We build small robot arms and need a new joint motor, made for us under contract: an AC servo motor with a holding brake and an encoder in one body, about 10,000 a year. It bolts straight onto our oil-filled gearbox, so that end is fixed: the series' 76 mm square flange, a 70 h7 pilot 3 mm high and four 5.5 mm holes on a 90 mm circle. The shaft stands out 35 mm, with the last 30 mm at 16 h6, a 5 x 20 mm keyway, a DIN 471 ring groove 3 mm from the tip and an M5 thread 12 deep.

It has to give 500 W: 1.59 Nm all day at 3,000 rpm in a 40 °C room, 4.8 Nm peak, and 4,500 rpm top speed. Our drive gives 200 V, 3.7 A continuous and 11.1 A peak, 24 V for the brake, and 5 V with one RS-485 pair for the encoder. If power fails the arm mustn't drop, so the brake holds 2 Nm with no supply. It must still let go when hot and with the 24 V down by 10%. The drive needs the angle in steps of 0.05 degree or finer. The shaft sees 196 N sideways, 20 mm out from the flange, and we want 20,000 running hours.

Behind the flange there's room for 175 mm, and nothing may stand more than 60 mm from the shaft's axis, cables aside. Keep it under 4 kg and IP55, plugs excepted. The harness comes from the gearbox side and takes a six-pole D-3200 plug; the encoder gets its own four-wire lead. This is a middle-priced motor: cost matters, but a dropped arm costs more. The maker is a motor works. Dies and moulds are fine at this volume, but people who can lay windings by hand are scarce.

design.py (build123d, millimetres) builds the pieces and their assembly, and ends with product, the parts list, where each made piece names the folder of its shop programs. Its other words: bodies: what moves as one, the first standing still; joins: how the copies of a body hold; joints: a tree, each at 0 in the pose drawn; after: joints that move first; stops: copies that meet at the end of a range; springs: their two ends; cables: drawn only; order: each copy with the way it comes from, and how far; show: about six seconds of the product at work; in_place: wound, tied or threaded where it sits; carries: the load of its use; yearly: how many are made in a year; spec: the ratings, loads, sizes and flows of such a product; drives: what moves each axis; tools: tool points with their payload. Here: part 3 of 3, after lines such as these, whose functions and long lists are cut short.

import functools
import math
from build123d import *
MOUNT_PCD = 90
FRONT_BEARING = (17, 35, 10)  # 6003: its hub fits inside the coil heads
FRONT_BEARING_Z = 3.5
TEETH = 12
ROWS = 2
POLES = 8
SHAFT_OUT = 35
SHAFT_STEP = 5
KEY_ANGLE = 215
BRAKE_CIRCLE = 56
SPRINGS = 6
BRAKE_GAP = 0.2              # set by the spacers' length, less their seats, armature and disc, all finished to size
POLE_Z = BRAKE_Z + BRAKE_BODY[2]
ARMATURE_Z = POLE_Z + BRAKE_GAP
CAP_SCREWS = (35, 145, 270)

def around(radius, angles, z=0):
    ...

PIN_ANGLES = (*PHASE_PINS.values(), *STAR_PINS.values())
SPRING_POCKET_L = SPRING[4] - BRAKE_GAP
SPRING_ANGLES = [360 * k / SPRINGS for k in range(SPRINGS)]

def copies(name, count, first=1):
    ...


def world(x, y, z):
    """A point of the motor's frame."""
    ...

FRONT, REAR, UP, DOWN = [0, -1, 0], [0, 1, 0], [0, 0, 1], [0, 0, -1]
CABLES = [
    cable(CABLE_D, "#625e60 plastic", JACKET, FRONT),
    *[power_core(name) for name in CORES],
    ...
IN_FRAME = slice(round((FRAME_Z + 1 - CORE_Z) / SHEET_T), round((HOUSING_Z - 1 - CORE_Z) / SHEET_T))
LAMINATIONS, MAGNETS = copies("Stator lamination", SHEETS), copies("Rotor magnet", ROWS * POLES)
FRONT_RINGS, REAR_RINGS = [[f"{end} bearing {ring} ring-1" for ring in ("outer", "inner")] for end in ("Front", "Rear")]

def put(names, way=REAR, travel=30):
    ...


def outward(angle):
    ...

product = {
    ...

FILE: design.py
    "joins": [
        *[[a, b, "glue"] for a, b in zip(LAMINATIONS, LAMINATIONS[1:])],      # bonding varnish
        *[[sheet, "Stator frame-1", "press"] for sheet in LAMINATIONS[IN_FRAME]],      # the frame is shrunk on at 150 C
        ["Core dowel-1", "Stator frame-1", "glue"],      # retaining compound
        ["Stator insulator-1", LAMINATIONS[0], "glue"], ["Stator insulator-2", LAMINATIONS[-1], "glue"],      # the potting resin, as on the liners
        *[["Stator potting-1", name, "glue"] for name in copies("Stator insulator", 2)],
        *[[name, "Stator insulator-2", "tie"] for name in copies("Stator coil", TEETH)],
        *[[a, b, "glue"] for a, b in zip(copies("Slot liner", TEETH), copies("Stator coil", TEETH))],
        *[[name, other, how] for name in copies("Terminal pin", len(PIN_ANGLES)) for other, how in (("Stator insulator-2", "glue"), ("Connection board-1", "solder"))],      # set in the same resin
        *[[name, "Shaft-1", "press"] for name in (*copies("Rotor core", ROWS), FRONT_RINGS[1], REAR_RINGS[1])],
        *[[name, f"Rotor core-{k // POLES + 1}", "glue"] for k, name in enumerate(MAGNETS)],
        *[["Magnet tape-1", name, "glue"] for name in MAGNETS],      # its resin is cured on the rotor
        ["Oil seal-1", "Front bracket-1", "press"], ["Dust seal-1", "Encoder base-1", "press"],
        [FRONT_RINGS[0], "Front bracket-1", "glue"],      # retaining compound; the rear outer ring stays free to follow the wave washer
        ["Bearing circlip-1", "Front bracket-1", "snap"], ["Shaft circlip-1", "Shaft-1", "snap"], ["Hub circlip-1", "Shaft-1", "snap"],
        ["Brake coil-1", "Brake bobbin-1", "linked"], ["Brake bobbin-1", "Brake body-1", "glue"],      # potted in epoxy
        ["Encoder LED-1", "Encoder base-1", "glue"], ["Code disc-1", "Disc hub-1", "glue"],
        ["Encoder receiver-1", "Encoder board-1", "solder"], ["Encoder socket-1", "Encoder board-1", "solder"],
        ["Label-1", "Stator frame-1", "glue"],
        # sealant; a film of it also lies in the body's three turned joints, under the hood and in the grommets
        *[["Sealant bead-1", name, "glue"] for name in ("Cable hood-1", "Stator frame-1", "Rear housing-1")], ["Cable outlet-1", "Encoder cap-1", "glue"],
        *[[name, "Cable hood-1", "glue"] for name in copies("Brake splice", 2)],      # bedded in sealant, so that they don't chafe
    ],
    "joints": [
        {"name": "shaft", "type": "hinge", "on": "frame", "moves": "rotor", "at": world(0, 0, FRONT_BEARING_Z + FRONT_BEARING[2] / 2), "axis": FRONT, "after": {"brake": BRAKE_GAP}},
        {"name": "brake", "type": "slide", "on": "frame", "moves": "armature", "at": world(0, 0, ARMATURE_Z), "axis": FRONT, "range": [0, BRAKE_GAP]},
    ],
    "stops": [{"joint": "brake", "at": 0, "between": ["Armature-1", "Friction disc-1"]}, {"joint": "brake", "at": BRAKE_GAP, "between": ["Armature-1", "Brake body-1"]}],
    "springs": [{"copy": name, "from": ["frame", world(x, y, z)], "to": ["armature", world(x, y, ARMATURE_Z)]}
                for name, (x, y, z) in zip(copies("Brake spring", SPRINGS), around(BRAKE_CIRCLE / 2, SPRING_ANGLES, POLE_Z - SPRING_POCKET_L))],
    "drives": [{"joint": "shaft", "by": ["Stator coil-1", "Rotor magnet-1"], "rated": 1.59, "peak": 4.8, "speed": 4500 * 6, "brake": True}],
    "tools": [{"on": "Shaft-1", "at": world(0, 0, -(SHAFT_OUT + SHAFT_STEP) / 2), "payload_kg": 20}],
    "cables": CABLES,
    # each lead is soldered or plugged as its piece goes in, and is threaded through grommet and band before it gets its plug
    "order": [
        # the power cable's phases and earth are made fast on the stator; the housing's slot slides over them
        {"group": "stator", "steps": [
            {"put": LAMINATIONS[:1]}, *[put(sheet, travel=5) for sheet in LAMINATIONS[1:]],
            put(copies("Slot liner", TEETH), travel=65), put("Stator insulator-1", FRONT, 10), put("Stator insulator-2", travel=10),
            {"put": copies("Stator coil", TEETH), "in_place": "wound"},
            put(copies("Terminal pin", len(PIN_ANGLES)), travel=10), put("Connection board-1", travel=10), {"put": ["Stator potting-1"], "in_place": "poured"},
            put("Stator frame-1", FRONT, 60), put("Core dowel-1", FRONT, 60), put("Earth washer-1"), put("Earth lug-1"), put("Earth screw-1", travel=35)]},
        {"group": "rotor", "steps": [
            {"put": ["Shaft-1"]}, put("Rotor key-1", outward(KEY_ANGLE), 10), *[put(name, travel=120) for name in copies("Rotor core", ROWS)],
            put(MAGNETS[:POLES], FRONT, 70), put(MAGNETS[POLES:], travel=90), {"put": ["Magnet tape-1"], "in_place": "wound"}]},
        # the brake is built on a splined mandrel that centres its disc, and is tested for gap and torque before it goes in
        {"group": "brake", "steps": [
            {"group": "bobbin", "steps": [{"put": ["Brake bobbin-1"]}, {"put": ["Brake coil-1"], "in_place": "wound"}]},
            {"put": ["Brake body-1"]}, put("@bobbin", travel=20), put(copies("Brake spring", SPRINGS)), put(copies("Brake spacer", 3)), put("Armature-1"), put("Friction disc-1"),
            put("Brake plate-1"), put(copies("Brake plate screw", 3))]},
        {"group": "housing", "steps": [{"put": ["Rear housing-1"]}, put("@brake", travel=50), put(copies("Brake body screw", 3), FRONT, 40), put("Wave washer-1", FRONT)]},
        {"group": "light source", "steps": [{"put": ["Encoder base-1"]}, put("Dust seal-1", FRONT, 10), put("Encoder LED-1", travel=20)]},
        {"group": "board", "steps": [{"put": ["Encoder board-1"]}, put("Encoder receiver-1", FRONT, 5), put("Encoder socket-1", travel=5)]},
        {"put": ["Front bracket-1"]}, put(FRONT_RINGS), put("Bearing shim-1", travel=10), put("Bearing circlip-1", travel=10), put("@rotor", travel=65), put("Shaft circlip-1", FRONT, 45),
        put(REAR_RINGS, travel=65), put("@stator", travel=130), put("Hub key-1", outward(KEY_ANGLE), 10), put("@housing", travel=80), put(copies("Tie bolt", 4), travel=125),
        put("Brake hub-1"), put("Hub circlip-1", travel=20), put("End plate-1"), put(copies("End plate screw", 4), travel=45),
        put("@light source", travel=40), put("Disc shim-1"), put("Disc hub-1", travel=35), put("Hub set screw-1", outward(KEY_ANGLE), 35), put("Disc screw-1"),
        # direct current in the phases holds the rotor while the disc is turned to its mark; it is set to run true within 0.005 under a microscope, and its glue is then cured
        put("Code disc-1"), put("@board"), put(copies("Board screw", 3), travel=40),
        put("Cap O-ring-1", travel=35), put("Encoder cap-1", travel=40), *[put(f"Cap screw-{k + 1}", outward(angle), 35) for k, angle in enumerate(CAP_SCREWS)],
        put("Lead grommet-1", UP, 20), put("Lead band-1", UP, 20), put("Cable outlet-1", UP), put(copies("Outlet screw", 2), UP),
        put("Cable grommet-1", UP, 15), put("Cable band-1", UP, 15), put(copies("Brake splice", 2), UP, 15), put("Cable hood-1", UP, 20), put(copies("Hood screw", 2), UP, 20), {"put": ["Sealant bead-1"], "in_place": "poured"},
        put("Oil seal-1", FRONT, 45), put("Label-1", outward(0), 5),      # both lip seals go on over a sleeve that covers grooves, keyway and flat
        put("Power plug-1", FRONT, 40), put(["Encoder plug-1", "Encoder plug retainer-1"], UP, 100),
    ],
    "show": [{"move": {"brake": BRAKE_GAP}, "seconds": 0.5}, {"move": {"shaft": 180}, "seconds": 1}, {"move": {"shaft": 540}, "seconds": 1.2},
             {"move": {"shaft": -720}, "seconds": 2.8}, {"move": {"brake": 0}, "seconds": 0.5}],
    "carries": [{"on": ["Shaft-1"], "newtons": 196}],
    "spec": {"grams": 3600, "volts": 200, "watts": 500, "ip": 55, "mates": [["Front bracket-1", f"PCD {MOUNT_PCD}"], ["Shaft-1", "M5"]]},
}
